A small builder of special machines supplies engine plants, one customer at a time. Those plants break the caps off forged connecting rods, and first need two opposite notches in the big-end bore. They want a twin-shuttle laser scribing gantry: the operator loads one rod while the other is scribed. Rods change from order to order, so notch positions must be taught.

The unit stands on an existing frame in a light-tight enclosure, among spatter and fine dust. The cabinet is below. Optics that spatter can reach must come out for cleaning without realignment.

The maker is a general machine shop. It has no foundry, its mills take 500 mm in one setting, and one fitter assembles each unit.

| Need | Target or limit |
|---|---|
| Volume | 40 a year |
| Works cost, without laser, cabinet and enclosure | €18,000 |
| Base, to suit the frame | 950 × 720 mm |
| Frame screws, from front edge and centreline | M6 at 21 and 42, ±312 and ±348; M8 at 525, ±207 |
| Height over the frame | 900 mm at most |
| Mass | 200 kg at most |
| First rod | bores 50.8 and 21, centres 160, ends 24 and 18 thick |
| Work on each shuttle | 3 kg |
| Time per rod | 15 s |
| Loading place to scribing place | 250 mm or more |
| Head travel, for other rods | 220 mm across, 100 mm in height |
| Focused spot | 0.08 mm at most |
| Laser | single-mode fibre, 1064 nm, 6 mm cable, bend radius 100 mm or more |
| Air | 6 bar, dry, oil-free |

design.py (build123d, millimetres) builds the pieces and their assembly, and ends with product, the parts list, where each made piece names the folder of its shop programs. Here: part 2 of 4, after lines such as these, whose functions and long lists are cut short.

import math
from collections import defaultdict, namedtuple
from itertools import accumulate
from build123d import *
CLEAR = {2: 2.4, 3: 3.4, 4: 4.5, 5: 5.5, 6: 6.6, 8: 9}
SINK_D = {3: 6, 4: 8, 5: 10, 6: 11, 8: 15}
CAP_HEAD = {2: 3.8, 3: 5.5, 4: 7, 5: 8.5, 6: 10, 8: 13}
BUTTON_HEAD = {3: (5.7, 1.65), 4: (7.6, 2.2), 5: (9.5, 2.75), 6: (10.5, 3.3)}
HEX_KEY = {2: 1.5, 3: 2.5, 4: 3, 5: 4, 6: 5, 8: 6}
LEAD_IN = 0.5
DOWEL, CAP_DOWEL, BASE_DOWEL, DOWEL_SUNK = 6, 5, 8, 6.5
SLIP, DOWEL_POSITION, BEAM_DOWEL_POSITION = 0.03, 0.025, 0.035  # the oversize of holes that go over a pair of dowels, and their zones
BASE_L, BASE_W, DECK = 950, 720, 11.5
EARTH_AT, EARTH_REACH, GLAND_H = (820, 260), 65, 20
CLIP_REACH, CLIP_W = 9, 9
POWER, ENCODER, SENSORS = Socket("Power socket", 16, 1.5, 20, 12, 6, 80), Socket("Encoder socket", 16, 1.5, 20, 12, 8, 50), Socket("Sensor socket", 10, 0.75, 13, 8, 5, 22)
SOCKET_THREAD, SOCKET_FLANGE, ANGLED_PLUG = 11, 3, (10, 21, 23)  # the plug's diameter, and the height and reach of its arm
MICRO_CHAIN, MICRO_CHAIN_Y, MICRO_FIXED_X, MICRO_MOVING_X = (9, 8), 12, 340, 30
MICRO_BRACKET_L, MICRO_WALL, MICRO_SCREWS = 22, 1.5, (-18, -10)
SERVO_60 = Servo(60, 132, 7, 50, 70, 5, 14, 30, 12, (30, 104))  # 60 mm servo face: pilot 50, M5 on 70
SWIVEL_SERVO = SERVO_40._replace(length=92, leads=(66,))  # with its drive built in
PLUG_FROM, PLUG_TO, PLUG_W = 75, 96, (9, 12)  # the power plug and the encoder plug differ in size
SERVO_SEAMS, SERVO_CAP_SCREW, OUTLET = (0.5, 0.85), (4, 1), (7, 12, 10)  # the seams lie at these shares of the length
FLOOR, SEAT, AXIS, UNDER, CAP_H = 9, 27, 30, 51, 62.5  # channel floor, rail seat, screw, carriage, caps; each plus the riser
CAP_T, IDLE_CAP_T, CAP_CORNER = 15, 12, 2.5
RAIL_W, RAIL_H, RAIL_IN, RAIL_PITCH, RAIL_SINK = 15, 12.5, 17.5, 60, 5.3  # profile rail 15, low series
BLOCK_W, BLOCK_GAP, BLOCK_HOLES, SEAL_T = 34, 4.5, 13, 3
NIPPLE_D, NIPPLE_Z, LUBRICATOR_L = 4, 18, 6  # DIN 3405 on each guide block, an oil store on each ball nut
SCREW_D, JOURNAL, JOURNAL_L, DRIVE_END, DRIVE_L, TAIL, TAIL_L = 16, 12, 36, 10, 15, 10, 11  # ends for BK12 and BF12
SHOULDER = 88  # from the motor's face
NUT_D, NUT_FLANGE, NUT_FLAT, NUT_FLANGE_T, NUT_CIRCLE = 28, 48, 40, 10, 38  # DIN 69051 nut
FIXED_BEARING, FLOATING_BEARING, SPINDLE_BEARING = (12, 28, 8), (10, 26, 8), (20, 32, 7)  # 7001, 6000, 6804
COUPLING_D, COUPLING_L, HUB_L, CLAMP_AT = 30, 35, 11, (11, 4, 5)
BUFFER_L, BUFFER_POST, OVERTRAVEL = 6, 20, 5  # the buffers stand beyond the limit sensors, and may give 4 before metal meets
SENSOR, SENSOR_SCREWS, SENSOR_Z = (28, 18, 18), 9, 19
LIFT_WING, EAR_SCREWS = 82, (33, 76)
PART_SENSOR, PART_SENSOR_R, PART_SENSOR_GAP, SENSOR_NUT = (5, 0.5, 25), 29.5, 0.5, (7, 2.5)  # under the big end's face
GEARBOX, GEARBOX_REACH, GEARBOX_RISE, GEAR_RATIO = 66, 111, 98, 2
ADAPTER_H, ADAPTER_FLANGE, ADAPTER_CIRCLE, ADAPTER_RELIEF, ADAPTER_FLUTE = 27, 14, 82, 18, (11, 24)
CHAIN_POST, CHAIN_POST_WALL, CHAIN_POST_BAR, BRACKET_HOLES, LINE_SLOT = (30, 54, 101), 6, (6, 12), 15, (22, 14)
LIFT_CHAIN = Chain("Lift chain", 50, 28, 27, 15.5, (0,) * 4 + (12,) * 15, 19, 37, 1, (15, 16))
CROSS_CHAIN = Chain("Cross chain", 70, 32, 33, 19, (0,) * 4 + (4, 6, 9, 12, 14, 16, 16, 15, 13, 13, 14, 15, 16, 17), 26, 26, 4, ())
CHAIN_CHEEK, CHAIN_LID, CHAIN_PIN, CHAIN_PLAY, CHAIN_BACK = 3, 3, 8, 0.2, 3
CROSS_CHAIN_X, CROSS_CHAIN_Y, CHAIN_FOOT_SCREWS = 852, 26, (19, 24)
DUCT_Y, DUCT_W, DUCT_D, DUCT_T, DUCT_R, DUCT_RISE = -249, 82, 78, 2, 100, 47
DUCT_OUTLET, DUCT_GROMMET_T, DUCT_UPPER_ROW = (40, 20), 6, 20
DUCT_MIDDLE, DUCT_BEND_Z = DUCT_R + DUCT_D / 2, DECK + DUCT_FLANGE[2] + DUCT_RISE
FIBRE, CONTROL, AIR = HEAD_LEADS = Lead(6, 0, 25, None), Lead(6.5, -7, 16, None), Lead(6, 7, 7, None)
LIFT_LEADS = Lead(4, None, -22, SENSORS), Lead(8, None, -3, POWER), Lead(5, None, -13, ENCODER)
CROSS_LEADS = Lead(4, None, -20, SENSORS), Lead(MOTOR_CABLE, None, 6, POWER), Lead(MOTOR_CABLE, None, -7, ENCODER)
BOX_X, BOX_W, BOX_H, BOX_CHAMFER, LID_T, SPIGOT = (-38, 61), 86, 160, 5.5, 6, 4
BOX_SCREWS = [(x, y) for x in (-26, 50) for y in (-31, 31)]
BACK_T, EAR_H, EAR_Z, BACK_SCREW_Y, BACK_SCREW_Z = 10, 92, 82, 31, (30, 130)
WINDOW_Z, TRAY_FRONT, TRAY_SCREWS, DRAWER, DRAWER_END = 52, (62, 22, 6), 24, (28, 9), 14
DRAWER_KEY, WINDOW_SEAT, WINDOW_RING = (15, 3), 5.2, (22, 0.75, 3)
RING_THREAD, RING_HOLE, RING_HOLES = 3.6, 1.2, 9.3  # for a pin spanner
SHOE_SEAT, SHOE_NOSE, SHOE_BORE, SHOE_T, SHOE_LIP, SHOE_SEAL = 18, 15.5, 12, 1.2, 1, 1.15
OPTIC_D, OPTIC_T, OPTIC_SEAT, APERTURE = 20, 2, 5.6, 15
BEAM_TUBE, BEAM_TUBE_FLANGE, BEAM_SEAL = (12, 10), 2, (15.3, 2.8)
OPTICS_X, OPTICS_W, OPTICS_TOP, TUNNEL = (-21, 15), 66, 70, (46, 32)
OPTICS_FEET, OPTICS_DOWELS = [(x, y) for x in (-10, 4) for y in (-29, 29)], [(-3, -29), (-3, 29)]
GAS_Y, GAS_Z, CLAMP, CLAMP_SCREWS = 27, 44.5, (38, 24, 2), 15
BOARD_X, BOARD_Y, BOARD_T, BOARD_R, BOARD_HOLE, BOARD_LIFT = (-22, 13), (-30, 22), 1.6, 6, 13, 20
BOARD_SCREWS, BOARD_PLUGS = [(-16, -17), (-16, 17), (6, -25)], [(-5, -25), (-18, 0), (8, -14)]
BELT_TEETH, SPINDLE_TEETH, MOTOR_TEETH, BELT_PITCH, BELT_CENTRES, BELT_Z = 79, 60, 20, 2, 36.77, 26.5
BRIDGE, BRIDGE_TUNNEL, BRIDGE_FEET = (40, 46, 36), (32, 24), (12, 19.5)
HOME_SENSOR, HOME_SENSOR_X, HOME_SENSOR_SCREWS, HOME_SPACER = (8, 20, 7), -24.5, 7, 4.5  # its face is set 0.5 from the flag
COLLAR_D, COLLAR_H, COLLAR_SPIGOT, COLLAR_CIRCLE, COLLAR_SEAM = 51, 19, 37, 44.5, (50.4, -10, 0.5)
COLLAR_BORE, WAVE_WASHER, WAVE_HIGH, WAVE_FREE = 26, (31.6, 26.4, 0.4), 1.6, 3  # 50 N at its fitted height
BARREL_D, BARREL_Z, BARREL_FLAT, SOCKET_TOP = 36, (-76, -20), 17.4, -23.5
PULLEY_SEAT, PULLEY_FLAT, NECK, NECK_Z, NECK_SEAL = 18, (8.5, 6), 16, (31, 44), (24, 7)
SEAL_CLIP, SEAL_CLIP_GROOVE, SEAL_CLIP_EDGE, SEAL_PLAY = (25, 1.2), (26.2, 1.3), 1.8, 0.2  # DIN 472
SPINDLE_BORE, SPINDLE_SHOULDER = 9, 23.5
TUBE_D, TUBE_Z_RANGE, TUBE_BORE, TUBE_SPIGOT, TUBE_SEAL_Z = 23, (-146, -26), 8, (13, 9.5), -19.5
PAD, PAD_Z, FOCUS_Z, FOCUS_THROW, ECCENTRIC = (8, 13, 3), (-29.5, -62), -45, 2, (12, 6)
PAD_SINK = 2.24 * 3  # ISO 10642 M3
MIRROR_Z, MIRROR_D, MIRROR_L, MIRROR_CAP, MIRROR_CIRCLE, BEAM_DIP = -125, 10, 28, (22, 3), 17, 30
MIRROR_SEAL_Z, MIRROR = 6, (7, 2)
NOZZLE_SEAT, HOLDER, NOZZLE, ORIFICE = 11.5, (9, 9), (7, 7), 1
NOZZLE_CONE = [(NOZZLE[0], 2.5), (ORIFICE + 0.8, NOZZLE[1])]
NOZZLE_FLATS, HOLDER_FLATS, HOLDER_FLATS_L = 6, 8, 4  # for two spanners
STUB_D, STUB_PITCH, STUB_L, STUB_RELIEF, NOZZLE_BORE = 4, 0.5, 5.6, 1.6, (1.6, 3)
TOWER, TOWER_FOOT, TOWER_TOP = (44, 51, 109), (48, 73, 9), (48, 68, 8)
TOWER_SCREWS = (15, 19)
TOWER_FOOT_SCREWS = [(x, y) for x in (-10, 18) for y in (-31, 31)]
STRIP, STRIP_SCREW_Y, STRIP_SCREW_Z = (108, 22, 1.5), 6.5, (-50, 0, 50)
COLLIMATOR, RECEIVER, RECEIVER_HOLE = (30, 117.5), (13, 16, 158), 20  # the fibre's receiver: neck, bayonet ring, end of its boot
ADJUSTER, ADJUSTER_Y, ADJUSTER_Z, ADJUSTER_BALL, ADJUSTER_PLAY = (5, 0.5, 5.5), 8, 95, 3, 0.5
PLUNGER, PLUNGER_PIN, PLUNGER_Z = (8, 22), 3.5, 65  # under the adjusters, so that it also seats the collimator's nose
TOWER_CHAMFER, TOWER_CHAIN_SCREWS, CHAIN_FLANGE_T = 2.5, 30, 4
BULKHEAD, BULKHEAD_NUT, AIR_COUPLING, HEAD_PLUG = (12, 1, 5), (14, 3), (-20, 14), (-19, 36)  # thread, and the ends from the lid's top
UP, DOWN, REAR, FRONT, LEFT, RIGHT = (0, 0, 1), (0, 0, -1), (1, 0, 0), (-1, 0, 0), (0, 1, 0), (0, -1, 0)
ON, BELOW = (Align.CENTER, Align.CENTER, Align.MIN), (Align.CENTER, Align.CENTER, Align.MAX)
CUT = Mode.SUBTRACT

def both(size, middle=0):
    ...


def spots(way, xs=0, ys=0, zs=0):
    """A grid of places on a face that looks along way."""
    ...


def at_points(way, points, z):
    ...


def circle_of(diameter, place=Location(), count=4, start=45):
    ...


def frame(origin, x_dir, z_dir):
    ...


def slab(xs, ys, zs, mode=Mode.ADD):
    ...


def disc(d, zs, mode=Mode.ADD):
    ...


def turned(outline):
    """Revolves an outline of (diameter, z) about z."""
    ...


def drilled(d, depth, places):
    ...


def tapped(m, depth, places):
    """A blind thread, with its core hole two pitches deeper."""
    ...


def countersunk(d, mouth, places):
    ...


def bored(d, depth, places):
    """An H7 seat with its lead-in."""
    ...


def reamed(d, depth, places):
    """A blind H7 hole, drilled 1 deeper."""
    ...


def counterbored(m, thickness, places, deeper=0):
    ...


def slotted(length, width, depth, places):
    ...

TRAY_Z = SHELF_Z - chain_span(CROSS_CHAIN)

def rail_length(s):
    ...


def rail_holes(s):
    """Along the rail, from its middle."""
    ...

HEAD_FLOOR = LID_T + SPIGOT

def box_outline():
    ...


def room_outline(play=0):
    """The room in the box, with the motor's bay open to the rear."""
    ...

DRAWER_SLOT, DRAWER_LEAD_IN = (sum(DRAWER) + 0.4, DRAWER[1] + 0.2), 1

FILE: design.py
def make_head_box():
    with BuildPart() as box:
        extrude(Pos(0, 0, LID_T) * box_outline(), amount=BOX_H - 2 * LID_T)
        extrude(room_outline(), amount=BOX_H, mode=CUT)
        tapped(3, 8.5, at_points(DOWN, BOX_SCREWS, LID_T) + at_points(UP, BOX_SCREWS, BOX_H - LID_T))
        tapped(5, 13, spots(REAR, BOX_X[1], both(BACK_SCREW_Y), BACK_SCREW_Z))
        slotted(DRAWER_SLOT[0] + 1, DRAWER_SLOT[1] + DRAWER_KEY[1] + 1, 12, [frame((BOX_X[0], 0, WINDOW_Z + DRAWER_KEY[1] / 2), LEFT, FRONT)])
        tapped(3, 7, spots(FRONT, BOX_X[0], both(TRAY_SCREWS), WINDOW_Z))
    return box.part


def ear_dowels():
    return spots(REAR, BACK_T, both(EAR_SCREWS[1]), EAR_Z + EAR_SCREWS[0] / 2)


def make_back_plate():
    """Closes the box; its ears are screwed to the lift's wings."""
    spine = BOX_W - 2 * BOX_CHAMFER
    with BuildPart() as plate:
        with BuildSketch(Plane.YZ) as outline:
            Rectangle(spine, BOX_H, align=(Align.CENTER, Align.MIN))
            with Locations((0, EAR_Z)):
                RectangleRounded(2 * LIFT_WING, EAR_H, 7)
            roots = outline.vertices().filter_by_position(Axis.X, *both(spine / 2 + 1)).filter_by_position(Axis.Y, 1, BOX_H - 1)
            fillet(roots, 8.5)
        extrude(amount=BACK_T)
        drilled(CLEAR[5], BACK_T, spots(FRONT, 0, both(EAR_SCREWS[1]), both(EAR_SCREWS[0], EAR_Z)))
        counterbored(5, BACK_T, spots(REAR, BACK_T, both(BACK_SCREW_Y), BACK_SCREW_Z))
        reamed(CAP_DOWEL + SLIP, 5.5, ear_dowels())
    return plate.part


SEAL_CLIP_Z = TUNNEL[1] + SEAL_CLIP_EDGE
SEAL_SEAT_Z = SEAL_CLIP_Z + SEAL_CLIP_GROOVE[1]


def optics_blank():  # bridges the spindle's pulley; holds the gas seal, the window drawer and the lens
    with BuildPart() as block:
        slab(OPTICS_X, both(OPTICS_W / 2), (HEAD_FLOOR, OPTICS_TOP))
        fillet(block.edges().filter_by(Axis.Z), 8)
        slab(OPTICS_X, both(TUNNEL[0] / 2), (HEAD_FLOOR, TUNNEL[1]), CUT)
        slotted(*DRAWER_SLOT, OPTICS_X[1] - OPTICS_X[0], [frame((OPTICS_X[0], 0, WINDOW_Z), LEFT, FRONT)])
        chamfer(block.faces().sort_by(Axis.X)[0].inner_wires()[0].edges(), DRAWER_LEAD_IN)  # eases the window's shoe in
        bored(NECK_SEAL[0], SEAL_SEAT_Z + SEAL_PLAY + NECK_SEAL[1] - TUNNEL[1], spots(DOWN, 0, 0, TUNNEL[1]))
        drilled(NECK + 2, GAS_Z + 1.5 - TUNNEL[1], spots(DOWN, 0, 0, TUNNEL[1]))
        drilled(SHOE_BORE, WINDOW_Z - TUNNEL[1], spots(DOWN, 0, 0, TUNNEL[1]))
        bored(OPTIC_D + 0.1, OPTIC_SEAT, spots(UP, 0, 0, OPTICS_TOP))
        drilled(APERTURE, OPTICS_TOP - WINDOW_Z, spots(UP, 0, 0, OPTICS_TOP))
        tapped(3, 7, at_points(DOWN, OPTICS_FEET, HEAD_FLOOR))
        reamed(3 + SLIP, 4.5, at_points(DOWN, OPTICS_DOWELS, HEAD_FLOOR))
        tapped(3, 7.5, at_points(UP, BOARD_SCREWS, OPTICS_TOP) + spots(UP, 0, both(CLAMP_SCREWS), OPTICS_TOP))
        tapped(5, 6, spots(UP, 0, GAS_Y, OPTICS_TOP))  # the gas goes down, then across to under the window
        drilled(3.3, OPTICS_TOP - GAS_Z + 2, spots(UP, 0, GAS_Y, OPTICS_TOP))
        drilled(2.5, OPTICS_W / 2, spots(LEFT, 0, OPTICS_W / 2, GAS_Z))
        drilled(3, 4, spots(LEFT, 0, OPTICS_W / 2, GAS_Z))
    return block.part


def make_optics_block():
    with BuildPart() as block:
        add(optics_blank())
        bored(SEAL_CLIP[0], SEAL_CLIP_EDGE, spots(DOWN, 0, 0, TUNNEL[1]))
        countersunk(NECK_SEAL[0], NECK_SEAL[0] + 2 * LEAD_IN, spots(DOWN, 0, 0, SEAL_SEAT_Z))
        disc(SEAL_CLIP_GROOVE[0], (SEAL_CLIP_Z, SEAL_SEAT_Z), CUT)  # a circlip backs the seal against the gas
    return block.part


def make_lens_clamp():
    with BuildPart() as clamp:
        with BuildSketch():
            SlotOverall(*CLAMP[:2], rotation=90)
            Circle(APERTURE / 2, mode=CUT)
        extrude(amount=CLAMP[2])
        drilled(CLEAR[3], CLAMP[2], spots(UP, 0, both(CLAMP_SCREWS), CLAMP[2]))
    return clamp.part


BEAM_TUBE_L = BOX_H - OPTICS_TOP - 0.3
BEAM_TUBE_OUTLINE = [(BEAM_TUBE[1], -BEAM_TUBE_FLANGE), (OPTIC_D, -BEAM_TUBE_FLANGE), (OPTIC_D, 0), (BEAM_TUBE[0], 0),
                     (BEAM_TUBE[0], BEAM_TUBE_L - LEAD_IN), (BEAM_TUBE[0] - 1, BEAM_TUBE_L), (BEAM_TUBE[1], BEAM_TUBE_L)]


def make_beam_tube():  # sealed to the lens and the lid, it shuts the beam off from the drive
    with BuildPart() as tube:
        turned(BEAM_TUBE_OUTLINE)
    return tube.part


WINDOW_STEP = DRAWER[1] / 2 - WINDOW_SEAT


def make_window_drawer():  # holds shoe, seal and window under a threaded ring; upside down, its step strikes the box
    top = spots(UP, 0, 0, DRAWER[1] / 2)
    with BuildPart() as drawer:
        slab((BOX_X[0], DRAWER_END), both(DRAWER[0] / 2), both(DRAWER[1] / 2))
        chamfer(drawer.edges().filter_by(Axis.Z).group_by(Axis.X)[-1], 3)
        slab((BOX_X[0], BOX_X[0] + DRAWER_KEY[0]), both(DRAWER[0] / 2), (0, DRAWER[1] / 2 + DRAWER_KEY[1]))
        drilled(WINDOW_RING[0], RING_THREAD, top)
        drilled(WINDOW_RING[0] - WINDOW_RING[1], RING_THREAD + 1.2, top)
        drilled(OPTIC_D + 0.2, WINDOW_SEAT, top)
        drilled(SHOE_SEAT, DRAWER[1] - SHOE_LIP, top)
        drilled(SHOE_NOSE, DRAWER[1], top)
        tapped(3, 7, spots(FRONT, BOX_X[0]))
    return drawer.part


def make_window_ring():
    d, _, thickness = WINDOW_RING
    with BuildPart() as ring:
        disc(d, (0, thickness))
        disc(APERTURE + 1, (0, thickness), CUT)
        drilled(RING_HOLE, thickness, spots(UP, both(RING_HOLES), 0, thickness))
    return ring.part


SHOE_TOP, SHOE_FACE = WINDOW_STEP - SHOE_SEAL, -DRAWER_SLOT[1] / 2
SHOE_OUTLINE = [(SHOE_BORE, SHOE_FACE), (SHOE_NOSE - 0.9, SHOE_FACE), (SHOE_NOSE - 0.1, SHOE_FACE + 0.4), (SHOE_NOSE - 0.1, SHOE_TOP - SHOE_T),
                (SHOE_SEAT - 0.1, SHOE_TOP - SHOE_T), (SHOE_SEAT - 0.1, SHOE_TOP), (SHOE_BORE, SHOE_TOP)]


def make_window_shoe():  # captive in the drawer, it slides on the slot's floor; its O-ring and the gas press it there
    with BuildPart() as shoe:
        turned(SHOE_OUTLINE)
    return shoe.part


def make_tray_front():
    with BuildPart() as front:
        with BuildSketch():
            RectangleRounded(*TRAY_FRONT[:2], 4)
        extrude(amount=TRAY_FRONT[2])
        drilled(CLEAR[3], TRAY_FRONT[2], spots(UP, (-TRAY_SCREWS, 0, TRAY_SCREWS), 0, TRAY_FRONT[2]))
    return front.part


def make_motor_bridge():
    with BuildPart() as bridge:
        Box(*BRIDGE, align=ON)
        Box(BRIDGE[0], *BRIDGE_TUNNEL, align=ON, mode=CUT)
        bored(SWIVEL_SERVO.pilot, BRIDGE[2] - BRIDGE_TUNNEL[1], spots(UP, 0, 0, BRIDGE[2]))
        tapped(4, 8.5, circle_of(SWIVEL_SERVO.circle, Pos(0, 0, BRIDGE[2])))
        tapped(3, 7, spots(DOWN, *map(both, BRIDGE_FEET)))
    return bridge.part


LOWER_BEARING_Z, UPPER_BEARING_Z = 1 - COLLAR_H, HEAD_FLOOR - SPINDLE_BEARING[2]
WAVE_Z = LOWER_BEARING_Z + SPINDLE_BEARING[2]
COLLAR_OUTLINE = [(SPINDLE_BEARING[1] + 1, -COLLAR_H), (COLLAR_D - 1, -COLLAR_H), (COLLAR_D, LEAD_IN - COLLAR_H), (COLLAR_D, 0),
                  (COLLAR_SPIGOT - 0.03, 0), (COLLAR_SPIGOT - 0.03, HEAD_FLOOR - LEAD_IN), (COLLAR_SPIGOT - 1.03, HEAD_FLOOR),
                  (SPINDLE_BEARING[1] + 1, HEAD_FLOOR), (SPINDLE_BEARING[1], HEAD_FLOOR - LEAD_IN), (SPINDLE_BEARING[1], UPPER_BEARING_Z),
                  (COLLAR_BORE, UPPER_BEARING_Z), (COLLAR_BORE, WAVE_Z + WAVE_HIGH),
                  (SPINDLE_BEARING[1], WAVE_Z + WAVE_HIGH), (SPINDLE_BEARING[1], LEAD_IN - COLLAR_H)]


def make_collar():
    """Holds the spindle's two bearings. The lower one slides in its seat, and a wave washer presses the play out of both."""
    with BuildPart() as collar:
        turned(COLLAR_OUTLINE)
        groove(*COLLAR_SEAM)
        tapped(3, 7, circle_of(COLLAR_CIRCLE))
    return collar.part


SLEEVE_L = UPPER_BEARING_Z - LOWER_BEARING_Z - SPINDLE_BEARING[2]
SLEEVE_OUTLINE = [(SPINDLE_BEARING[0] + 0.1, 0), (SPINDLE_SHOULDER, 0), (SPINDLE_SHOULDER, SLEEVE_L), (SPINDLE_BEARING[0] + 0.1, SLEEVE_L)]


def make_spindle_sleeve():  # the nut draws the two inner rings against it
    with BuildPart() as sleeve:
        turned(SLEEVE_OUTLINE)
    return sleeve.part


SEAL_GROOVE = (2, 1.2)  # width and depth for a 1.5 mm cord
SPINDLE_THREAD = (HEAD_FLOOR - 1, BELT_Z - 11.5)
FLAG_Z = SPINDLE_THREAD[1] + 3.5
SPINDLE_OUTSIDE = [(BARREL_D - 1, BARREL_Z[0]), (BARREL_D, BARREL_Z[0] + LEAD_IN), (BARREL_D, BARREL_Z[1]), (SPINDLE_SHOULDER, BARREL_Z[1]), (SPINDLE_SHOULDER, LOWER_BEARING_Z),
                   (SPINDLE_BEARING[0], LOWER_BEARING_Z), (SPINDLE_BEARING[0], SPINDLE_THREAD[1] - 0.7), (SPINDLE_BEARING[0] - 1.4, SPINDLE_THREAD[1]),
                   (PULLEY_SEAT - 0.02, SPINDLE_THREAD[1]), (PULLEY_SEAT - 0.02, NECK_Z[0] - LEAD_IN), (PULLEY_SEAT - 1.02, NECK_Z[0]),
                   (NECK, NECK_Z[0]), (NECK, NECK_Z[1] - 2), (NECK - 1.5, NECK_Z[1])]
SPINDLE_INSIDE = [(TUBE_D + 1, BARREL_Z[0]), (TUBE_D, BARREL_Z[0] + LEAD_IN), (TUBE_D, SOCKET_TOP), (TUBE_SPIGOT[0] + 1, SOCKET_TOP),
                  (TUBE_SPIGOT[0], SOCKET_TOP + LEAD_IN), (TUBE_SPIGOT[0], SOCKET_TOP + 10), (SPINDLE_BORE, SOCKET_TOP + 10), (SPINDLE_BORE, NECK_Z[1])]


def groove(root, z, width):
    revolve(Face(Wire.make_polygon([(r, 0, z + h) for r, h in ((root / 2, -width / 2), (root, -width / 2), (root, width / 2), (root / 2, width / 2))])), Axis.Z, mode=CUT)


def make_spindle():
    """The hollow shaft; its barrel takes the nozzle tube, which slides in it to set the focus."""
    with BuildPart() as spindle:
        turned(SPINDLE_OUTSIDE + SPINDLE_INSIDE[::-1])
        slab(both(PULLEY_SEAT), (-PULLEY_SEAT, -PULLEY_FLAT[0]), both(PULLEY_FLAT[1] / 2, FLAG_Z), CUT)  # clocks the pulley and its flag
        slab(both(BARREL_D / 2), (-BARREL_D, -BARREL_FLAT), BARREL_Z, CUT)
        slotted(CLEAR[3] + 2 * FOCUS_THROW, CLEAR[3], 8, [frame((0, -BARREL_FLAT, z), UP, RIGHT) for z in PAD_Z])
        drilled(ECCENTRIC[0], 10, spots(RIGHT, 0, -BARREL_FLAT, FOCUS_Z))  # M12 x 1
        drilled(3, 8, spots(REAR, BARREL_D / 2, 0, FOCUS_Z - 4))
    return spindle.part


def along_beam(distance):
    """A place on the beam after the mirror; its z points out of the nozzle."""
    return Pos(0, 0, MIRROR_Z) * Rot(90 + BEAM_DIP, 0, 0) * Pos(0, 0, distance)


TUBE_TOP = TUBE_Z_RANGE[1] + TUBE_SPIGOT[1]
TUBE_STEP = BARREL_Z[0] - 2  # the sliding seat ends here
TUBE_OUTSIDE = [(TUBE_D - 0.3, TUBE_Z_RANGE[0]), (TUBE_D - 0.3, TUBE_STEP - 1), (TUBE_D - 0.04, TUBE_STEP),
                (TUBE_D - 0.04, TUBE_Z_RANGE[1] - LEAD_IN), (TUBE_D - 1.04, TUBE_Z_RANGE[1]),
                (TUBE_SPIGOT[0] - 0.2, TUBE_Z_RANGE[1]), (TUBE_SPIGOT[0] - 0.2, TUBE_TOP - LEAD_IN), (TUBE_SPIGOT[0] - 1.2, TUBE_TOP)]
FOCUS_GROOVE = (TUBE_D - 4, FOCUS_Z, 3.1)


def mirror_screws(z):
    return circle_of(MIRROR_CIRCLE, frame((0, 0, z), LEFT, DOWN), 3, 0)


def mirror_dowel(way, z):
    return spots(way, 0, -MIRROR_CIRCLE / 2, z)


def make_nozzle_tube():
    with BuildPart() as tube:
        turned(TUBE_OUTSIDE + [(TUBE_BORE, TUBE_TOP), (TUBE_BORE, TUBE_Z_RANGE[0])])
        groove(TUBE_SPIGOT[0] - 2 * SEAL_GROOVE[1], TUBE_SEAL_Z, SEAL_GROOVE[0])
        groove(*FOCUS_GROOVE)  # the eccentric's pin runs here
        reamed(MIRROR_D, MIRROR_L + 1, spots(DOWN, 0, 0, TUBE_Z_RANGE[0]))
        tapped(2, 4, mirror_screws(TUBE_Z_RANGE[0]))
        reamed(2, 3.5, mirror_dowel(DOWN, TUBE_Z_RANGE[0]))
        tapped(3, 4.5, spots(RIGHT, 0, -TUBE_D / 2, PAD_Z))
        drilled(HOLDER[0] + 0.5, 10, [along_beam(NOZZLE_SEAT + 10)])
        drilled(STUB_D, NOZZLE_SEAT - 3, [along_beam(NOZZLE_SEAT)])
    return tube.part


MIRROR_OUTLINE = [(0, -MIRROR_CAP[1]), (MIRROR_CAP[0], -MIRROR_CAP[1]), (MIRROR_CAP[0], 0), (MIRROR_D - 0.03, 0), (MIRROR_D - 0.03, MIRROR_L), (0, MIRROR_L)]
MIRROR_FACE = Pos(0, 0, MIRROR_Z - TUBE_Z_RANGE[0]) * Rot(45 + BEAM_DIP / 2, 0, 0)


def make_mirror_plug():
    """Its slant carries the mirror that turns the beam into the nozzle. A dowel lets it go in one way only."""
    with BuildPart() as plug:
        turned(MIRROR_OUTLINE)
        groove(MIRROR_D - 2 * SEAL_GROOVE[1], MIRROR_SEAL_Z, SEAL_GROOVE[0])
        with Locations(MIRROR_FACE):
            Box(2 * MIRROR_D, 2.4 * MIRROR_D, MIRROR_D, align=ON, mode=CUT)
        drilled(MIRROR[0] + 0.1, MIRROR[1], [MIRROR_FACE])
        drilled(CLEAR[2], MIRROR_CAP[1], mirror_screws(-MIRROR_CAP[1]))
        bored(2.02, MIRROR_CAP[1], mirror_dowel(DOWN, -MIRROR_CAP[1]))  # a slip fit on the pin
    return plug.part


STUB = [(STUB_D - 0.8, -STUB_L), (STUB_D, 0.4 - STUB_L), (STUB_D, -STUB_RELIEF), (STUB_D - 0.7, -STUB_RELIEF), (STUB_D - 0.7, 0)]
HOLDER_SHOULDER, HOLDER_THREAD = [(HOLDER[0] - 1, 0), (HOLDER[0], LEAD_IN)], STUB_L + 0.8


def spanner_flats(across, zs):
    for side in (1, -1):
        slab((side * across / 2, side * across), both(across), zs, CUT)


def make_nozzle_holder():
    """Its shoulder closes on the tube's spot face, and the nozzle's on its end."""
    d, length = HOLDER
    with BuildPart() as holder:
        turned([(NOZZLE_BORE[0], -STUB_L), *STUB, *HOLDER_SHOULDER, (d, length), (NOZZLE_BORE[0], length)])
        drilled(STUB_D, HOLDER_THREAD, spots(UP, 0, 0, length))
        drilled(STUB_D - STUB_PITCH, HOLDER_THREAD + 0.8, spots(UP, 0, 0, length))
        spanner_flats(HOLDER_FLATS, (length - HOLDER_FLATS_L, length))
    return holder.part


def make_nozzle():
    d, length = NOZZLE
    with BuildPart() as nozzle:
        turned([(ORIFICE, -STUB_L), *STUB, (d, 0), *NOZZLE_CONE, (ORIFICE, length)])
        drilled(NOZZLE_BORE[0], STUB_L + length - NOZZLE_BORE[1], spots(DOWN, 0, 0, -STUB_L))
        spanner_flats(NOZZLE_FLATS, (0, length))
    return nozzle.part


def make_focus_pad():
    """Covers a slot in the barrel; its screw draws the tube tight against the bore."""
    with BuildPart() as pad:
        with BuildSketch():
            RectangleRounded(*PAD[:2], 1.5)
        extrude(amount=PAD[2])
        drilled(CLEAR[3], PAD[2], spots(UP, 0, 0, PAD[2]))
        countersunk(CLEAR[3], PAD_SINK, spots(UP, 0, 0, PAD[2]))
    return pad.part


ECCENTRIC_OUTLINE = [(0, 0), (ECCENTRIC[0] - 1.4, 0), (ECCENTRIC[0], 0.7), (ECCENTRIC[0], ECCENTRIC[1] - 0.7), (ECCENTRIC[0] - 1.4, ECCENTRIC[1]), (0, ECCENTRIC[1])]


def make_focus_eccentric():
    """A threaded plug, turned by a pin spanner; its off-centre pin moves the tube up or down."""
    with BuildPart() as plug:
        turned(ECCENTRIC_OUTLINE)
        bored(3, ECCENTRIC[1], spots(UP, FOCUS_THROW, 0, ECCENTRIC[1]))
        drilled(1.5, 2.5, spots(UP, -1, both(3.5), ECCENTRIC[1]))
    return plug.part


def make_post_foot():
    """Its bore is the pivot of the collimator's nose."""
    with BuildPart() as foot:
        Box(*TOWER_FOOT, align=ON)
        chamfer(foot.edges().filter_by(Axis.Z), TOWER_CHAMFER)
        bored(COLLIMATOR[0] + 0.1, TOWER_FOOT[2], spots(UP, 0, 0, TOWER_FOOT[2]))
        counterbored(4, TOWER_FOOT[2], at_points(UP, TOWER_FOOT_SCREWS, TOWER_FOOT[2]))
        counterbored(4, TOWER_FOOT[2], spots(DOWN, *map(both, TOWER_SCREWS)))
    return foot.part


def strip_screws(x):
    return spots(FRONT, x, both(STRIP_SCREW_Y), [TOWER[2] / 2 + z for z in STRIP_SCREW_Z])


def make_collimator_post():
    """Two fine screws under the front strip tilt the collimator against a spring plunger, and so centre the beam in the nozzle."""
    depth, _, height = TOWER
    with BuildPart() as post:
        Box(*TOWER, align=ON)
        chamfer(post.edges().filter_by(Axis.Z), 3)
        bored(COLLIMATOR[0] + 2 * ADJUSTER_PLAY, height, spots(UP, 0, 0, height))
        slab((-depth / 2, STRIP[2] - depth / 2), both(STRIP[1] / 2 + 0.2), (0, height), CUT)
        tapped(4, 10, spots(DOWN, *map(both, TOWER_SCREWS)) + spots(UP, *map(both, TOWER_SCREWS), height))
        tapped(2, 4.5, strip_screws(STRIP[2] - depth / 2))
        drilled(ADJUSTER[0], depth / 2, spots(FRONT, -depth / 2, both(ADJUSTER_Y), ADJUSTER_Z))
        drilled(PLUNGER[0], depth / 2, spots(REAR, depth / 2, 0, PLUNGER_Z))
    return post.part


def make_post_top():
    thickness = TOWER_TOP[2]
    with BuildPart() as top:
        Box(*TOWER_TOP, align=ON)
        chamfer(top.edges().filter_by(Axis.Z), TOWER_CHAMFER)
        drilled(RECEIVER_HOLE, thickness, spots(UP, 0, 0, thickness))
        counterbored(4, thickness, spots(UP, *map(both, TOWER_SCREWS), thickness))
        drilled(CLEAR[4], thickness, spots(UP, 0, both(TOWER_CHAIN_SCREWS), thickness))
    return top.part


def make_front_strip():
    with BuildPart() as strip:
        with BuildSketch():
            RectangleRounded(*STRIP[:2], 3)
        extrude(amount=STRIP[2])
        drilled(CLEAR[2], STRIP[2], spots(UP, STRIP_SCREW_Z, both(STRIP_SCREW_Y), STRIP[2]))
    return strip.part


def make_head_board():  # amplifies the touch pickup and passes on the swivel's home signal
    with BuildPart() as board:
        slab(BOARD_X, BOARD_Y, (0, BOARD_T))
        fillet(board.edges().filter_by(Axis.Z), BOARD_R)
        drilled(BOARD_HOLE, BOARD_T, spots(UP, 0, 0, BOARD_T))
        drilled(3.2, BOARD_T, at_points(UP, BOARD_SCREWS, BOARD_T))
    return board.part


# ---------------------------------------------------------------- bought parts

def hex_socket(m, top, depth):
    with BuildSketch(Plane.XY.offset(top), mode=Mode.PRIVATE) as socket:
        RegularPolygon(HEX_KEY[m] / 2, 6, major_radius=False)
    extrude(socket.sketch, amount=-depth, mode=CUT)


def make_cap_screw(m, length):
    with BuildPart() as screw:
        turned([(0, -length), (m, -length), (m, 0), (CAP_HEAD[m], 0), (CAP_HEAD[m], m), (0, m)])
        hex_socket(m, m, 0.55 * m)
    return screw.part


def make_button_screw(m, length):
    d, height = BUTTON_HEAD[m]
    with BuildPart() as screw:
        turned([(0, -length), (m, -length), (m, 0), (d, 0), (d, 0.15 * height), (0.85 * d, 0.55 * height), (0.5 * d, height), (0, height)])
        hex_socket(m - 1, height, 0.6 * height)
    return screw.part


def make_countersunk_screw(m, length):
    with BuildPart() as screw:
        turned([(0, -length), (m, -length), (m, -0.62 * m), (2.24 * m, 0), (0, 0)])
        hex_socket(m - 1, 0, 0.4 * m)
    return screw.part


def make_set_screw(m, length):
    with BuildPart() as screw:
        turned([(0, -length), (0.77 * m, -length), (m, 0.12 * m - length), (m, 0), (0, 0)])
        hex_socket(2, 0, 1.5)
    return screw.part


def make_dowel(d, length):
    with BuildPart() as pin:
        disc(d, (0, length))
        chamfer(pin.edges().filter_by(GeomType.CIRCLE), d / 10)
    return pin.part


def make_o_ring(bore, cord):
    with BuildPart() as ring:
        Torus((bore + cord) / 2, cord / 2)
    return ring.part


def hexagon(flats, zs):
    with BuildSketch(Plane.XY.offset(zs[0]), mode=Mode.PRIVATE) as outline:
        RegularPolygon(flats / 2, 6, major_radius=False)
    extrude(outline.sketch, amount=zs[1] - zs[0])


def make_wave_washer():
    """Three waves, as it sits."""
    outside, inside, thickness = WAVE_WASHER
    rise, angles = (WAVE_HIGH - thickness) / 2, [math.radians(a) for a in range(0, 360, 10)]
    rims = [Edge.make_spline([(d / 2 * math.cos(a), d / 2 * math.sin(a), rise + rise * math.cos(3 * a)) for a in angles], periodic=True) for d in (inside, outside)]
    with BuildPart() as washer:
        extrude(Face.make_surface_from_curves(*rims), amount=thickness, dir=UP)
    return washer.part


def make_neck_seal():
    """Its lip points up, toward the gas."""
    d, width = NECK_SEAL[0] + 0.04, NECK_SEAL[1]
    with BuildPart() as seal:
        turned([(NECK + 1, 0), (d, 0), (d, width - LEAD_IN), (d - 1, width), (d - 3, width), (d - 3, 2), (NECK + 2.5, 2), (NECK + 1.2, 5.5), (NECK, 5.5), (NECK, 4)])
    return seal.part


def make_standoff(m, length, flats):
    with BuildPart() as standoff:
        hexagon(flats, (0, length))
        disc(m, (-6, 0))
        drilled(m, 8, spots(UP, 0, 0, length))
    return standoff.part


def make_thin_nut(m, flats, height):
    with BuildPart() as nut:
        hexagon(flats, (0, height))
        disc(m, (0, height), CUT)
    return nut.part


def make_slotted_nut(m, d, height):
    with BuildPart() as nut:
        disc(d, (0, height))
        disc(m, (0, height), CUT)
        with PolarLocations(d / 2, 4):
            Box(3, 3, height, align=ON, mode=CUT)
    return nut.part


def ring_split(bearing):
    return bearing[0] + 0.32 * (bearing[1] - bearing[0])


def make_inner_ring(bearing):
    with BuildPart() as ring:
        disc(ring_split(bearing), (0, bearing[2]))
        disc(bearing[0], (0, bearing[2]), CUT)
        groove(ring_split(bearing) - 1.2, bearing[2] / 2, 3)  # the raceway
    return ring.part


def make_outer_ring(bearing):
    """With its balls and shields."""
    _, d, width = bearing
    inside, shield = ring_split(bearing) + 0.1, d - 4
    with BuildPart() as ring:
        turned([(shield, 0), (d, 0), (d, width), (shield, width), (shield, width - 0.3), (inside, width - 0.3), (inside, 0.3), (shield, 0.3)])
        disc(shield, both(1.48, width / 2))
        disc(inside - 1.2, (0, width), CUT)
    return ring.part


def make_circlip():
    with BuildPart() as clip:
        with BuildSketch():
            with Locations((-0.4, 0)):
                Circle(6.3)
            with Locations((6.3, 0)):
                RectangleRounded(3.6, 7.5, 1.2)
            Circle(4.8, mode=CUT)
            Rectangle(10, 1, align=(Align.MIN, Align.CENTER), mode=CUT)
            with Locations((6.5, 2), (6.5, -2)):
                Circle(0.75, mode=CUT)
        extrude(amount=1)
    return clip.part


def make_seal_circlip():
    """Sprung into its groove, with its lugs toward -x."""
    radius = SEAL_CLIP_GROOVE[0] / 2
    with BuildPart() as clip:
        with BuildSketch():
            Circle(radius)
            with Locations((-0.5, 0)):
                Circle(radius - 2.2, mode=CUT)
            Rectangle(radius + 1, 9, align=(Align.MAX, Align.CENTER), mode=CUT)
            with PolarLocations(radius - 2.3, 2, 155, 100):
                Circle(2.2)
                Circle(1, mode=CUT)
        extrude(amount=SEAL_CLIP[1])
    return clip.part


def rail_section(play=0):
    half, waist = RAIL_W / 2 + play, RAIL_W / 2 - 2 + play
    flank = [(half, 0), (half, 4 + play), (waist, 6 + play), (waist, 8 - play), (half, 10 - play), (half, RAIL_H + play)]
    with BuildSketch(Plane.YZ) as section:
        Polygon(*flank, *[(-y, z) for y, z in flank[::-1]], align=None)
    return section.sketch


def make_rail(s):
    with BuildPart() as rail:
        extrude(rail_section(), amount=rail_length(s) / 2, both=True)
        drilled(CLEAR[4], RAIL_H, spots(UP, rail_holes(s), 0, RAIL_H))
        drilled(7.5, RAIL_SINK, spots(UP, rail_holes(s), 0, RAIL_H))
    return rail.part

def make_guide_block(b):
    top = UNDER - SEAT
    with BuildPart() as block:
        slab(both(b.steel / 2), both(BLOCK_W / 2), (BLOCK_GAP, top))
        slab(both(b.length / 2 - SEAL_T), both(BLOCK_W / 2 - 0.5), (BLOCK_GAP, top - 0.5))
        extrude(rail_section(0.1), amount=b.length, both=True, mode=CUT)
        drilled(4, 6, spots(UP, b.holes, both(BLOCK_HOLES), top))
    return block.part


def make_block_seals(b):
    with BuildPart() as seals:
        for end in (1, -1):
            slab((end * b.length / 2, end * (b.length / 2 - SEAL_T)), both(BLOCK_W / 2 - 0.5), (BLOCK_GAP, UNDER - SEAT - 0.5))
            drilled(NIPPLE_D, SEAL_T, spots((end, 0, 0), end * b.length / 2, 0, NIPPLE_Z))
        extrude(rail_section(0.1), amount=b.length, both=True, mode=CUT)
    return seals.part


def make_grease_nipple():
    """The flush funnel type that is driven in, for a pointed nozzle."""
    with BuildPart() as nipple:
        turned([(0, -SEAL_T), (NIPPLE_D, -SEAL_T), (NIPPLE_D, 0), (6, 0), (6, 1.5), (4.5, 1.5), (1.5, 0.3), (0, 0.3)])
    return nipple.part


def thread_length(s):
    return s.length - SHOULDER - CAP_T


def make_ball_screw(s):
    """The shoulder lies at z = 0, the drive end above it."""
    end = -thread_length(s)
    with BuildPart() as screw:
        turned([(0, end - TAIL_L), (TAIL - 1, end - TAIL_L), (TAIL, end - TAIL_L + LEAD_IN), (TAIL, end), (SCREW_D - 1.6, end), (SCREW_D, end + 0.8),
                (SCREW_D, 0), (JOURNAL, 0), (JOURNAL, JOURNAL_L), (DRIVE_END, JOURNAL_L), (DRIVE_END, JOURNAL_L + DRIVE_L - LEAD_IN),
                (DRIVE_END - 1, JOURNAL_L + DRIVE_L), (0, JOURNAL_L + DRIVE_L)])
        groove(9.6, end - FLOATING_BEARING[2] - 0.55, 1.1)  # DIN 471
    return screw.part


def make_ball_nut(s):
    with BuildPart() as nut:
        disc(NUT_FLANGE, (0, NUT_FLANGE_T))
        slab(both(NUT_FLANGE), both(NUT_FLAT / 2), (0, NUT_FLANGE_T), Mode.INTERSECT)
        disc(NUT_D - 0.02, (NUT_FLANGE_T - s.nut_length, 0))
        disc(NUT_D - 1, (NUT_FLANGE_T - s.nut_length - LUBRICATOR_L, 0))
        drilled(SCREW_D, s.nut_length + LUBRICATOR_L, spots(UP, 0, 0, NUT_FLANGE_T))
        drilled(CLEAR[5], NUT_FLANGE_T, circle_of(NUT_CIRCLE, Pos(0, 0, NUT_FLANGE_T)) + circle_of(NUT_CIRCLE, Pos(0, 0, NUT_FLANGE_T), 2, 0))
    return nut.part


def jaws(angles, zs, play=0, mode=Mode.ADD):
    corner = [(8, -2.5 - play), (COUPLING_D / 2 - 1 + 4 * play, -5 - play)]
    with BuildSketch(Plane.XY.offset(zs[0]), mode=Mode.PRIVATE) as outline:
        for angle in angles:
            Polygon(*corner, *[(x, -y) for x, y in corner[::-1]], align=None, rotation=angle)
    extrude(outline.sketch, amount=zs[1] - zs[0], mode=mode)


CLAMP_SCREW = spots(LEFT, *CLAMP_AT)[0]


def clamp_slit():
    """The slit of a clamp hub, with the screw's hole across it."""
    slab((0, COUPLING_D), both(0.6), (0, HUB_L), CUT)
    drilled(SINK_D[3], 10, [CLAMP_SCREW * Pos(0, 0, 10)])
    drilled(CLEAR[3], CLAMP_AT[1], [CLAMP_SCREW])
    drilled(3, 20, [CLAMP_SCREW])


def make_coupling_hub(bore):
    with BuildPart() as hub:
        disc(COUPLING_D, (0, HUB_L))
        jaws((90, 270), (HUB_L, COUPLING_L - HUB_L - 1))
        disc(bore, (0, HUB_L), CUT)
        clamp_slit()
    return hub.part


def make_coupling_spider():
    between = (HUB_L, COUPLING_L - HUB_L)
    with BuildPart() as spider:
        disc(COUPLING_D - 2.5, between)
        disc(14.4, between, CUT)
        jaws((0, 90, 180, 270), between, mode=CUT)
    return spider.part


def make_buffer():
    with BuildPart() as buffer:
        turned([(0, -6), (4, -6), (4, 0), (10, 0), (10, BUFFER_L - 1), (8, BUFFER_L), (0, BUFFER_L)])
    return buffer.part


def make_servo_case(v):
    """The flange's face lies at z = 0, the body below; the leads leave toward +x."""
    with BuildPart() as case:
        with BuildSketch(Plane.XY.offset(-v.flange)) as section:
            Rectangle(v.square, v.square)
            chamfer(section.vertices(), v.corner)
            with PolarLocations(v.circle / 2, 4, 45):
                Circle(SINK_D[v.screw] / 2, mode=CUT)
        extrude(amount=v.flange - v.length)
        shield, cap = (share * v.length for share in SERVO_SEAMS)
        for z in (shield, cap):  # seams of the end shield and the encoder's cap
            with BuildSketch(Plane.XY.offset(-z)):
                Rectangle(v.square + 2, v.square + 2)
                Rectangle(v.square - 1, v.square - 1, mode=CUT)
            extrude(amount=0.8, mode=CUT)
        for way in (LEFT, RIGHT):  # the heads of the cap's two screws
            head, = spots(way, v.corner + 4 - v.square / 2, way[1] * v.square / 2, -cap - 3)
            with Locations(head):
                Cylinder(SERVO_CAP_SCREW[0] / 2, SERVO_CAP_SCREW[1], align=ON)
            drilled(HEX_KEY[2], SERVO_CAP_SCREW[1], [head * Pos(0, 0, SERVO_CAP_SCREW[1])])
        with BuildSketch():
            RectangleRounded(v.square, v.square, 3)
        extrude(amount=-v.flange)
        disc(v.pilot - 0.02, (0, 2.5))
        drilled(CLEAR[v.screw], v.flange, circle_of(v.circle))
        disc(v.shaft + 0.2, (10 - v.length, 2.5), CUT)
        disc(0.45 * v.square + 1, (-shield - 1, -v.flange - 4), CUT)  # the stator's bore
        for z in v.leads:
            end = 2 - v.length if z in v.leads[1:] else -z - OUTLET[2] / 2  # the encoder's outlet runs on along its cap
            slab((v.square / 2 - 1, v.square / 2 + OUTLET[0]), both(OUTLET[1] / 2), (end, OUTLET[2] / 2 - z))
    return case.part


def make_servo_shaft(v):
    with BuildPart() as shaft:
        disc(v.shaft, (10.1 - v.length, v.shaft_length))
        chamfer(shaft.edges().group_by(Axis.Z)[-1], LEAD_IN)
        disc(0.45 * v.square, (-SERVO_SEAMS[0] * v.length, -v.flange - 5))  # the magnets
    return shaft.part


def make_servo_leads(v):
    """The power lead and the encoder lead, each with its keyed plug."""
    with BuildPart() as leads:
        for z, width in zip(v.leads, PLUG_W):
            with Locations(spots(REAR, v.square / 2 + OUTLET[0], 0, -z)[0]):
                Cylinder(2.5, PLUG_FROM - v.square / 2 - OUTLET[0], align=ON)
            with BuildSketch(Plane.YZ.offset(PLUG_FROM)):
                with Locations((0, -z)):
                    RectangleRounded(width, width, 2)
            extrude(amount=PLUG_TO - PLUG_FROM)
            slab((PLUG_FROM + 6, PLUG_TO - 4), both(2), (-z - width / 2 - 2, -z))
    return leads.part


GEARBOX_INPUT = frame((GEARBOX_RISE, 0, -GEARBOX_REACH), LEFT, FRONT)  # where the motor's face sits
GEARBOX_HUB = GEARBOX_INPUT * Pos(0, 0, 8) * Rot(0, 0, 90)


def make_gearbox_case():
    """The output flange lies at z = 0; the motor stands on the adapter toward +x."""
    half, end, neck = GEARBOX / 2, -GEARBOX_REACH - GEARBOX / 2, GEARBOX_RISE - ADAPTER_H
    with BuildPart() as case:
        with BuildSketch(Plane.XZ):
            Polygon((-half, 0), (-half, 4 - GEARBOX_REACH), (8, end), (GEARBOX_RISE, end), (GEARBOX_RISE, end + GEARBOX),
                    (half, end + GEARBOX), (half, 0), align=None)
        extrude(amount=half, both=True)
        chamfer(case.edges().filter_by(Axis.Z).filter_by_position(Axis.X, -half - 1, half + 1) + case.edges().filter_by(Axis.X).filter_by_position(Axis.Z, end - 1, -1), 3)
        drilled(20, 62, circle_of(SERVO_60.circle + 10, Pos(0, 0, -SERVO_60.flange)))  # flutes for the flange's screws
        corners = circle_of(ADAPTER_CIRCLE, spots(REAR, neck, 0, -GEARBOX_REACH)[0])
        drilled(*ADAPTER_FLUTE, [corner * Pos(0, 0, -3) for corner in corners])
        with Locations(*[corner * Pos(0, 0, 2) for corner in corners]):  # the adapter's screws, in its relieved corners
            Cylinder(ADAPTER_RELIEF / 2, ADAPTER_H - ADAPTER_FLANGE - 2, align=ON, mode=CUT)
            Cylinder(CAP_HEAD[3] / 2, 3, align=ON)
        drilled(HEX_KEY[3], 2, [corner * Pos(0, 0, 5) for corner in corners])
        with BuildSketch(Plane.YZ.offset(neck)):  # the adapter's seam
            with Locations((0, -GEARBOX_REACH)):
                Rectangle(GEARBOX + 2, GEARBOX + 2)
                Rectangle(GEARBOX - 1.5, GEARBOX - 1.5, mode=CUT)
        extrude(amount=0.8, mode=CUT)
        disc(SERVO_60.pilot - 0.02, (0, 2.5))
        drilled(CLEAR[5], SERVO_60.flange, circle_of(SERVO_60.circle))
        disc(SERVO_60.shaft + 0.2, (-GEARBOX_REACH, 2.5), CUT)
        disc(46, both(6, 11.5 - GEARBOX_REACH), CUT)
        top = spots(REAR, GEARBOX_RISE, 0, -GEARBOX_REACH)
        drilled(SERVO_60.pilot, 3.5, top)
        drilled(COUPLING_D + 4, 24, top)
        drilled(22.2, GEARBOX_RISE, top)
        drilled(5, 12, circle_of(SERVO_60.circle, top[0]))
        drilled(8, half, [GEARBOX_HUB * CLAMP_SCREW * Pos(0, 0, half)])  # for the key to the input's clamp
    return case.part


def make_gearbox_output():
    z = -GEARBOX_REACH
    with BuildPart() as shaft:
        turned([(0, z + 7), (27, z + 7), (43, z + 11), (43, z + 16), (SERVO_60.shaft, z + 16), (SERVO_60.shaft, SERVO_60.shaft_length), (0, SERVO_60.shaft_length)])
    return shaft.part


def make_gearbox_input():
    apex = GEARBOX_RISE - 8
    with BuildPart() as shaft:
        turned([(0, 0), (COUPLING_D, 0), (COUPLING_D, HUB_L), (22, HUB_L), (22, apex - 22), (14, apex - 14), (0, apex - 14)])
        disc(SERVO_60.shaft, (0, 24), CUT)
        clamp_slit()
    return shaft.part


def make_slide_sensor():
    """Screwed on through its side at z = 0; it senses toward +y."""
    with BuildPart() as sensor:
        slab(both(SENSOR[0] / 2), (-6, SENSOR[2] - 6), (0, SENSOR[1]))
        chamfer(sensor.edges().filter_by(Axis.Z), 1)
        drilled(CLEAR[3], SENSOR[1], spots(UP, both(SENSOR_SCREWS), 0, SENSOR[1]))
    return sensor.part


def make_part_sensor():
    d, _, length = PART_SENSOR
    with BuildPart() as sensor:
        turned([(0, -length), (d, -length), (d, -0.3), (d - 0.6, 0), (0, 0)])
    return sensor.part


def make_home_sensor():
    with BuildPart() as sensor:
        Box(*HOME_SENSOR, align=ON)
        counterbored(3, HOME_SENSOR[2], spots(UP, 0, both(HOME_SENSOR_SCREWS), HOME_SENSOR[2]))
    return sensor.part


def make_touch_pickup():
    with BuildPart() as pickup:
        slab((-13, 6), both(5.5), (-8, 0))
        counterbored(3, 8, spots(DOWN, 0, 0, -8))
    return pickup.part


def pitch_radius(teeth):
    return teeth * BELT_PITCH / (2 * math.pi)


def make_pulley(teeth, bore, hub, screw):
    """GT2, for a 6 mm belt; the hub stands on z = 0, with set screws along x and y."""
    radius = pitch_radius(teeth) - 0.254
    with BuildPart() as pulley:
        with BuildSketch(Plane.XY.offset(8)):
            Circle(radius)
            with PolarLocations(radius, teeth):
                Rectangle(1.5, 1.2, mode=CUT)
        extrude(amount=7)
        disc(hub, (0, 7))
        for z in (7, 15):
            disc(round(2 * radius + 4), (z, z + 1))
        disc(bore, (0, 16), CUT)
        drilled(screw, hub / 2, spots(REAR, hub / 2, 0, 3.5) + spots(LEFT, 0, hub / 2, 3.5))
    return pulley.part


def make_belt():
    large, small = pitch_radius(SPINDLE_TEETH), pitch_radius(MOTOR_TEETH)
    sine = (large - small) / BELT_CENTRES
    with BuildPart() as belt:
        for grow, mode in ((0.38, Mode.ADD), (-0.25, CUT)):
            run = [(x + (r + grow) * sine, -(r + grow) * math.sqrt(1 - sine ** 2)) for x, r in ((0, large), (BELT_CENTRES, small))]
            with BuildSketch():
                Circle(large + grow)
                with Locations((BELT_CENTRES, 0)):
                    Circle(small + grow)
                Polygon(*run, *[(x, -y) for x, y in run[::-1]], align=None)
            extrude(amount=3, both=True, mode=mode)
    return belt.part


def make_flat_optic(d, thickness):
    with BuildPart() as glass:
        disc(d, (0, thickness))
    return glass.part


def make_lens():
    with BuildPart() as lens:
        with BuildSketch(Plane.XZ):
            with BuildLine():
                Polyline((0, OPTIC_T + 0.4), (0, 0), (OPTIC_D / 2, 0), (OPTIC_D / 2, OPTIC_T - 0.1))
                TangentArc((0, OPTIC_T + 0.4), (OPTIC_D / 2, OPTIC_T - 0.1), tangent=(1, 0))
            make_face()
        revolve(axis=Axis.Z)
    return lens.part


def make_collimator():
    """With the fibre's connector locked in. The bayonet ring stands above the post, in the chain's bracket."""
    (d, length), (neck, ring, end) = COLLIMATOR, RECEIVER
    with BuildPart() as body:
        turned([(0, 3), (12, 3), (12, 0), (d - 1, 0), (d, LEAD_IN), (d, length), (neck, length), (neck, end - 29), (ring, end - 27),
                (ring, end - 15), (11, end - 13), (7, end), (0, end)])
    return body.part


def make_adjusting_screw():
    """Its ball lies about z = 0."""
    d, _, length = ADJUSTER
    with BuildPart() as screw:
        turned([(0, 0), (d - 1.2, 0), (d, 0.6), (d, length), (0, length)])
        Sphere(ADJUSTER_BALL / 2)
        hex_socket(3, length, 2.5)
    return screw.part


def make_spring_plunger():
    """Its pin ends at z = 0, pressed in by half of its stroke."""
    d, length = PLUNGER
    with BuildPart() as plunger:
        turned([(0, 0), (2, 0), (PLUNGER_PIN, 0.6), (PLUNGER_PIN, 1.5), (d, 1.5), (d, 1.5 + length), (0, 1.5 + length)])
        hex_socket(3, 1.5 + length, 2.5)
    return plunger.part


def make_air_coupling():
    """A bulkhead union. Its hexagon lies under the lid, whose top is z = 0."""
    (d, _, thread), (low, high) = BULKHEAD, AIR_COUPLING
    with BuildPart() as union:
        turned([(0, low), (10, low), (10, low + 1.5), (8, low + 1.5), (8, low + 2.5), (d, low + 2.5), (d, thread), (10.5, thread),
                (10.5, high - 2.5), (8, high - 2.5), (8, high - 1.5), (10, high - 1.5), (10, high), (0, high)])
        hexagon(BULKHEAD_NUT[0], (-HEAD_FLOOR - 4, -HEAD_FLOOR))
        disc(4, AIR_COUPLING, CUT)
        drilled(AIR.d, 14, spots(UP, 0, 0, high) + spots(DOWN, 0, 0, low))
    return union.part


def make_head_connector():
    """A socket that is mounted from under the lid, whose top is z = 0, with its push-pull plug."""
    (d, _, thread), (low, high) = BULKHEAD, HEAD_PLUG
    with BuildPart() as connector:
        turned([(0, low), (10, low), (10, -HEAD_FLOOR), (d, -HEAD_FLOOR), (d, thread), (9, thread), (9, thread + 1), (10.8, thread + 1),
                (10.8, high - 10), (9.5, high - 10), (9.5, high - 5), (8, high), (0, high)])
        hexagon(BULKHEAD_NUT[0], (-HEAD_FLOOR - 4, -HEAD_FLOOR))
    return connector.part


def make_push_in_fitting():
    with BuildPart() as fitting:
        turned([(2.5, -4), (5, -4), (5, 0), (11.8, 0), (11.8, 16.5), (8, 16.5), (8, 17.6), (10, 17.6), (10, 19), (2.5, 19)])
        hexagon(12, (0, 4))
        disc(2.5, (0, 4), CUT)
        disc(6, (2, 19), CUT)
    return fitting.part


def make_sleeve(d, bore, length):
    with BuildPart() as sleeve:
        disc(d, (0, length))
        disc(bore, (0, length), CUT)
    return sleeve.part


def make_cable_clip(d):
    """Screwed down at z = 0; the cable runs along x."""
    with BuildPart() as clip:
        with BuildSketch(Plane.YZ):
            Polygon((-4.5, 0), (CLIP_REACH, 0), (CLIP_REACH, 2), (-4.5, 2), align=None)
            with Locations((CLIP_REACH, d / 2 + 1)):
                Circle(d / 2 + 1)
                Circle(d / 2, mode=CUT)
        extrude(amount=CLIP_W / 2, both=True)
        drilled(CLEAR[4], 2, spots(UP, 0, 0, 2))
    return clip.part


def make_earth_lug():
    with BuildPart() as lug:
        disc(12, (0, 1))
        slab((0, 20), both(2), (0, 1))
        with Locations(*spots(REAR, 11, 0, 3.2)):
            Cylinder(3, 9, align=ON)
        drilled(4, 9, spots(REAR, 20, 0, 3.2))
        disc(6.4, (0, 1), CUT)
    return lug.part


def duct_entry(lead):
    """Where a line passes the duct's mouth, from its middle: level with the chain, or above it."""
    if lead in CROSS_LEADS:
        return lead.lane, DUCT_UPPER_ROW
    return lead.lane, TRAY_Z + CROSS_CHAIN.height / 2 - DUCT_BEND_Z - DUCT_MIDDLE


def make_duct_grommet():
    with BuildPart() as grommet:
        slab(both(DUCT_W / 2 - DUCT_T), (-DUCT_GROMMET_T, 0), both(DUCT_D / 2 - DUCT_T))
        for lead in HEAD_LEADS + LIFT_LEADS + CROSS_LEADS:
            x, z = duct_entry(lead)
            drilled(lead.d, DUCT_GROMMET_T, spots(LEFT, x, 0, z))
    return grommet.part


def make_outlet_grommet():
    with BuildPart() as grommet:
        with BuildSketch():
            SlotOverall(*DUCT_OUTLET)
            for lead in HEAD_LEADS:
                with Locations((lead.lane - CONTROL.lane, 0)):
                    Circle(lead.d / 2, mode=CUT)
        extrude(amount=-DECK)
    return grommet.part


def make_gland():
    with BuildPart() as gland:
        turned([(0, -8), (12, -8), (12, 5.5), (16, 5.5), (16, 16), (12, GLAND_H), (0, GLAND_H)])
        hexagon(15, (0, 3.5))
        disc(6.6, (-8, GLAND_H), CUT)
    return gland.part


def make_shelf_grommet():
    """Grips the lines at the lift chain's fixed end."""
    with BuildPart() as grommet:
        with BuildSketch():
            SlotOverall(*LINE_SLOT, rotation=90)
            for lead in HEAD_LEADS:
                with Locations((0, lead.arch)):
                    Circle(lead.d / 2, mode=CUT)
        extrude(amount=-CHAIN_POST_BAR[1])
    return grommet.part


def socket_shell(k):
    with BuildPart() as shell:
        turned([(0, -SOCKET_THREAD), (k.thread, -SOCKET_THREAD), (k.thread, 0), (k.collar, 0), (k.collar, SOCKET_FLANGE + k.collar), (0, SOCKET_FLANGE + k.collar)])
        hexagon(k.flange - 1, (0, SOCKET_FLANGE))
    return shell.part


def make_socket(k):
    """Its pins and its key stand in a threaded collar."""
    well = (SOCKET_FLANGE + 2, SOCKET_FLANGE + k.collar)
    with BuildPart() as socket:
        add(socket_shell(k))
        disc(k.collar - 2, well, CUT)
        slab((k.collar / 2 - 1.6, k.collar / 2 - 0.5), both(0.6), well)
        with Locations(*circle_of(k.collar / 2 - 0.5, Pos(0, 0, well[0]), k.poles, 180 / k.poles)):
            Cylinder(0.5, k.collar / 2, align=ON)
    return socket.part


def make_connector():
    """An M8 panel socket with its angled plug screwed on; the cable leaves toward +x."""
    d, height, reach = ANGLED_PLUG
    with BuildPart() as connector:
        add(socket_shell(SENSORS))
        disc(d + 1, (SOCKET_FLANGE + 2, height + d / 2))
        with Locations(*spots(REAR, 0, 0, height)):
            Cylinder(d / 2 - 0.5, reach, align=ON)
    return connector.part


def make_micro_chain_bracket():
    """Screwed down at z = 0; the chain leaves toward +x."""
    width, height = MICRO_CHAIN
    with BuildPart() as bracket:
        slab((-MICRO_BRACKET_L, 0), both(width / 2), (0, height))
        slab((-MICRO_BRACKET_L, 0), both(width / 2 - MICRO_WALL), (MICRO_WALL, height - 1), CUT)
        slab((-MICRO_BRACKET_L, -5), both(width / 2 - MICRO_WALL), (MICRO_WALL, height), CUT)
        drilled(CLEAR[3], MICRO_WALL, spots(UP, MICRO_SCREWS, 0, MICRO_WALL))
    return bracket.part


def chain_piece(c, start, end, fork, pins):
    """A closed length of energy chain along x, which bends toward +z. A fork takes the pins of the link before."""
    half, side = c.height / 2, c.width / 2
    relief, gap, eye = half * math.tan(math.radians(c.most / 2)) + 0.5, 0.5, half - 2
    with BuildPart() as link:
        with BuildSketch(Plane.XZ):
            Polygon((start + gap * fork, -half), (end - gap * pins, -half), (end - gap * pins, 0), (end - relief * pins, half),
                    (start + relief * fork, half), (start + gap * fork, 0), align=None)
        extrude(amount=side, both=True)
        slab((start, end), both(side - 2 * CHAIN_CHEEK), both(half - CHAIN_LID), CUT)
        for way in (LEFT, RIGHT):
            if fork:
                outside = spots(way, start, way[1] * side)[0]
                with Locations(outside):
                    Cylinder(eye + 0.3, 2 * CHAIN_CHEEK, align=BELOW, mode=CUT)
                    Cylinder(eye, CHAIN_CHEEK, align=BELOW)
                slab((start + relief, start + eye + 1), (way[1] * side, way[1] * (side - CHAIN_CHEEK)), both(half))
                drilled(CHAIN_PIN + CHAIN_PLAY, CHAIN_CHEEK, [outside])
            if pins:
                outside = spots(way, end, way[1] * side)[0]
                with Locations(outside):
                    Cylinder(eye, 2 * CHAIN_CHEEK, align=BELOW)
                    Cylinder(eye + 0.3, CHAIN_CHEEK + CHAIN_PLAY, align=BELOW, mode=CUT)
                    Cylinder(CHAIN_PIN / 2, 2 * CHAIN_CHEEK, align=BELOW)
    return link.part


def make_chain_link(c, opened=False):
    inside, lid = c.width / 2 - 2 * CHAIN_CHEEK, CHAIN_LID - c.height / 2
    with BuildPart() as link:
        add(chain_piece(c, 0, c.pitch, True, True))
        slab((c.pitch - 4, c.pitch + 3.5), both(inside), (lid + 1.4, lid + 2.4))  # the lip that keeps chips out of the bend
        for y in both(inside):
            slab(both(3, c.pitch / 2), both(1.5, y), (-c.height / 2, lid - 1), CUT)  # the lid's catches
        if opened:  # without its inner lid, where the air line and the control cable come in
            slab((-c.pitch, 2 * c.pitch), both(inside), (0, c.height), CUT)
    return link.part


def make_lift_chain_bracket(moving):
    """Stands on its end plate. At the head that is a flange with two threaded inserts."""
    c = LIFT_CHAIN
    with BuildPart() as bracket:
        if moving:
            add(chain_piece(c, 0, c.last, True, False))
            slab((c.last - CHAIN_FLANGE_T, c.last), both(TOWER_TOP[1] / 2), both(c.height / 2 + 1))
            drilled(RECEIVER_HOLE, CHAIN_FLANGE_T, spots(REAR, c.last))
            drilled(4, CHAIN_FLANGE_T, spots(REAR, c.last, both(TOWER_CHAIN_SCREWS)))
        else:
            add(chain_piece(c, -c.first, 0, False, True))
            slab((-c.first, CHAIN_LID - c.first), both(c.width / 2 + 2), both(c.height / 2 + 1))
            slotted(*LINE_SLOT, CHAIN_LID, [frame((CHAIN_LID - c.first, 0, 0), LEFT, REAR)])
            drilled(CLEAR[4], CHAIN_LID, spots(REAR, CHAIN_LID - c.first, both(BRACKET_HOLES)))
    return bracket.part


def cross_bracket_screws(moving):
    """On the bracket's floor, which is the chain's inner side at the moving end."""
    way = -1 if moving else 1
    return spots((0, 0, way), -way * CHAIN_FOOT_SCREWS[0], both(CHAIN_FOOT_SCREWS[1]), way * (CHAIN_LID - CROSS_CHAIN.height / 2))


def make_cross_chain_bracket(moving):
    c = CROSS_CHAIN
    with BuildPart() as bracket:
        add(chain_piece(c, 0, c.last, True, False) if moving else chain_piece(c, -c.first, 0, False, True))
        drilled(CLEAR[4], CHAIN_LID, cross_bracket_screws(moving))
        drilled(SINK_D[4], c.height, [p * Pos(0, 0, c.height) for p in cross_bracket_screws(moving)])
    return bracket.part
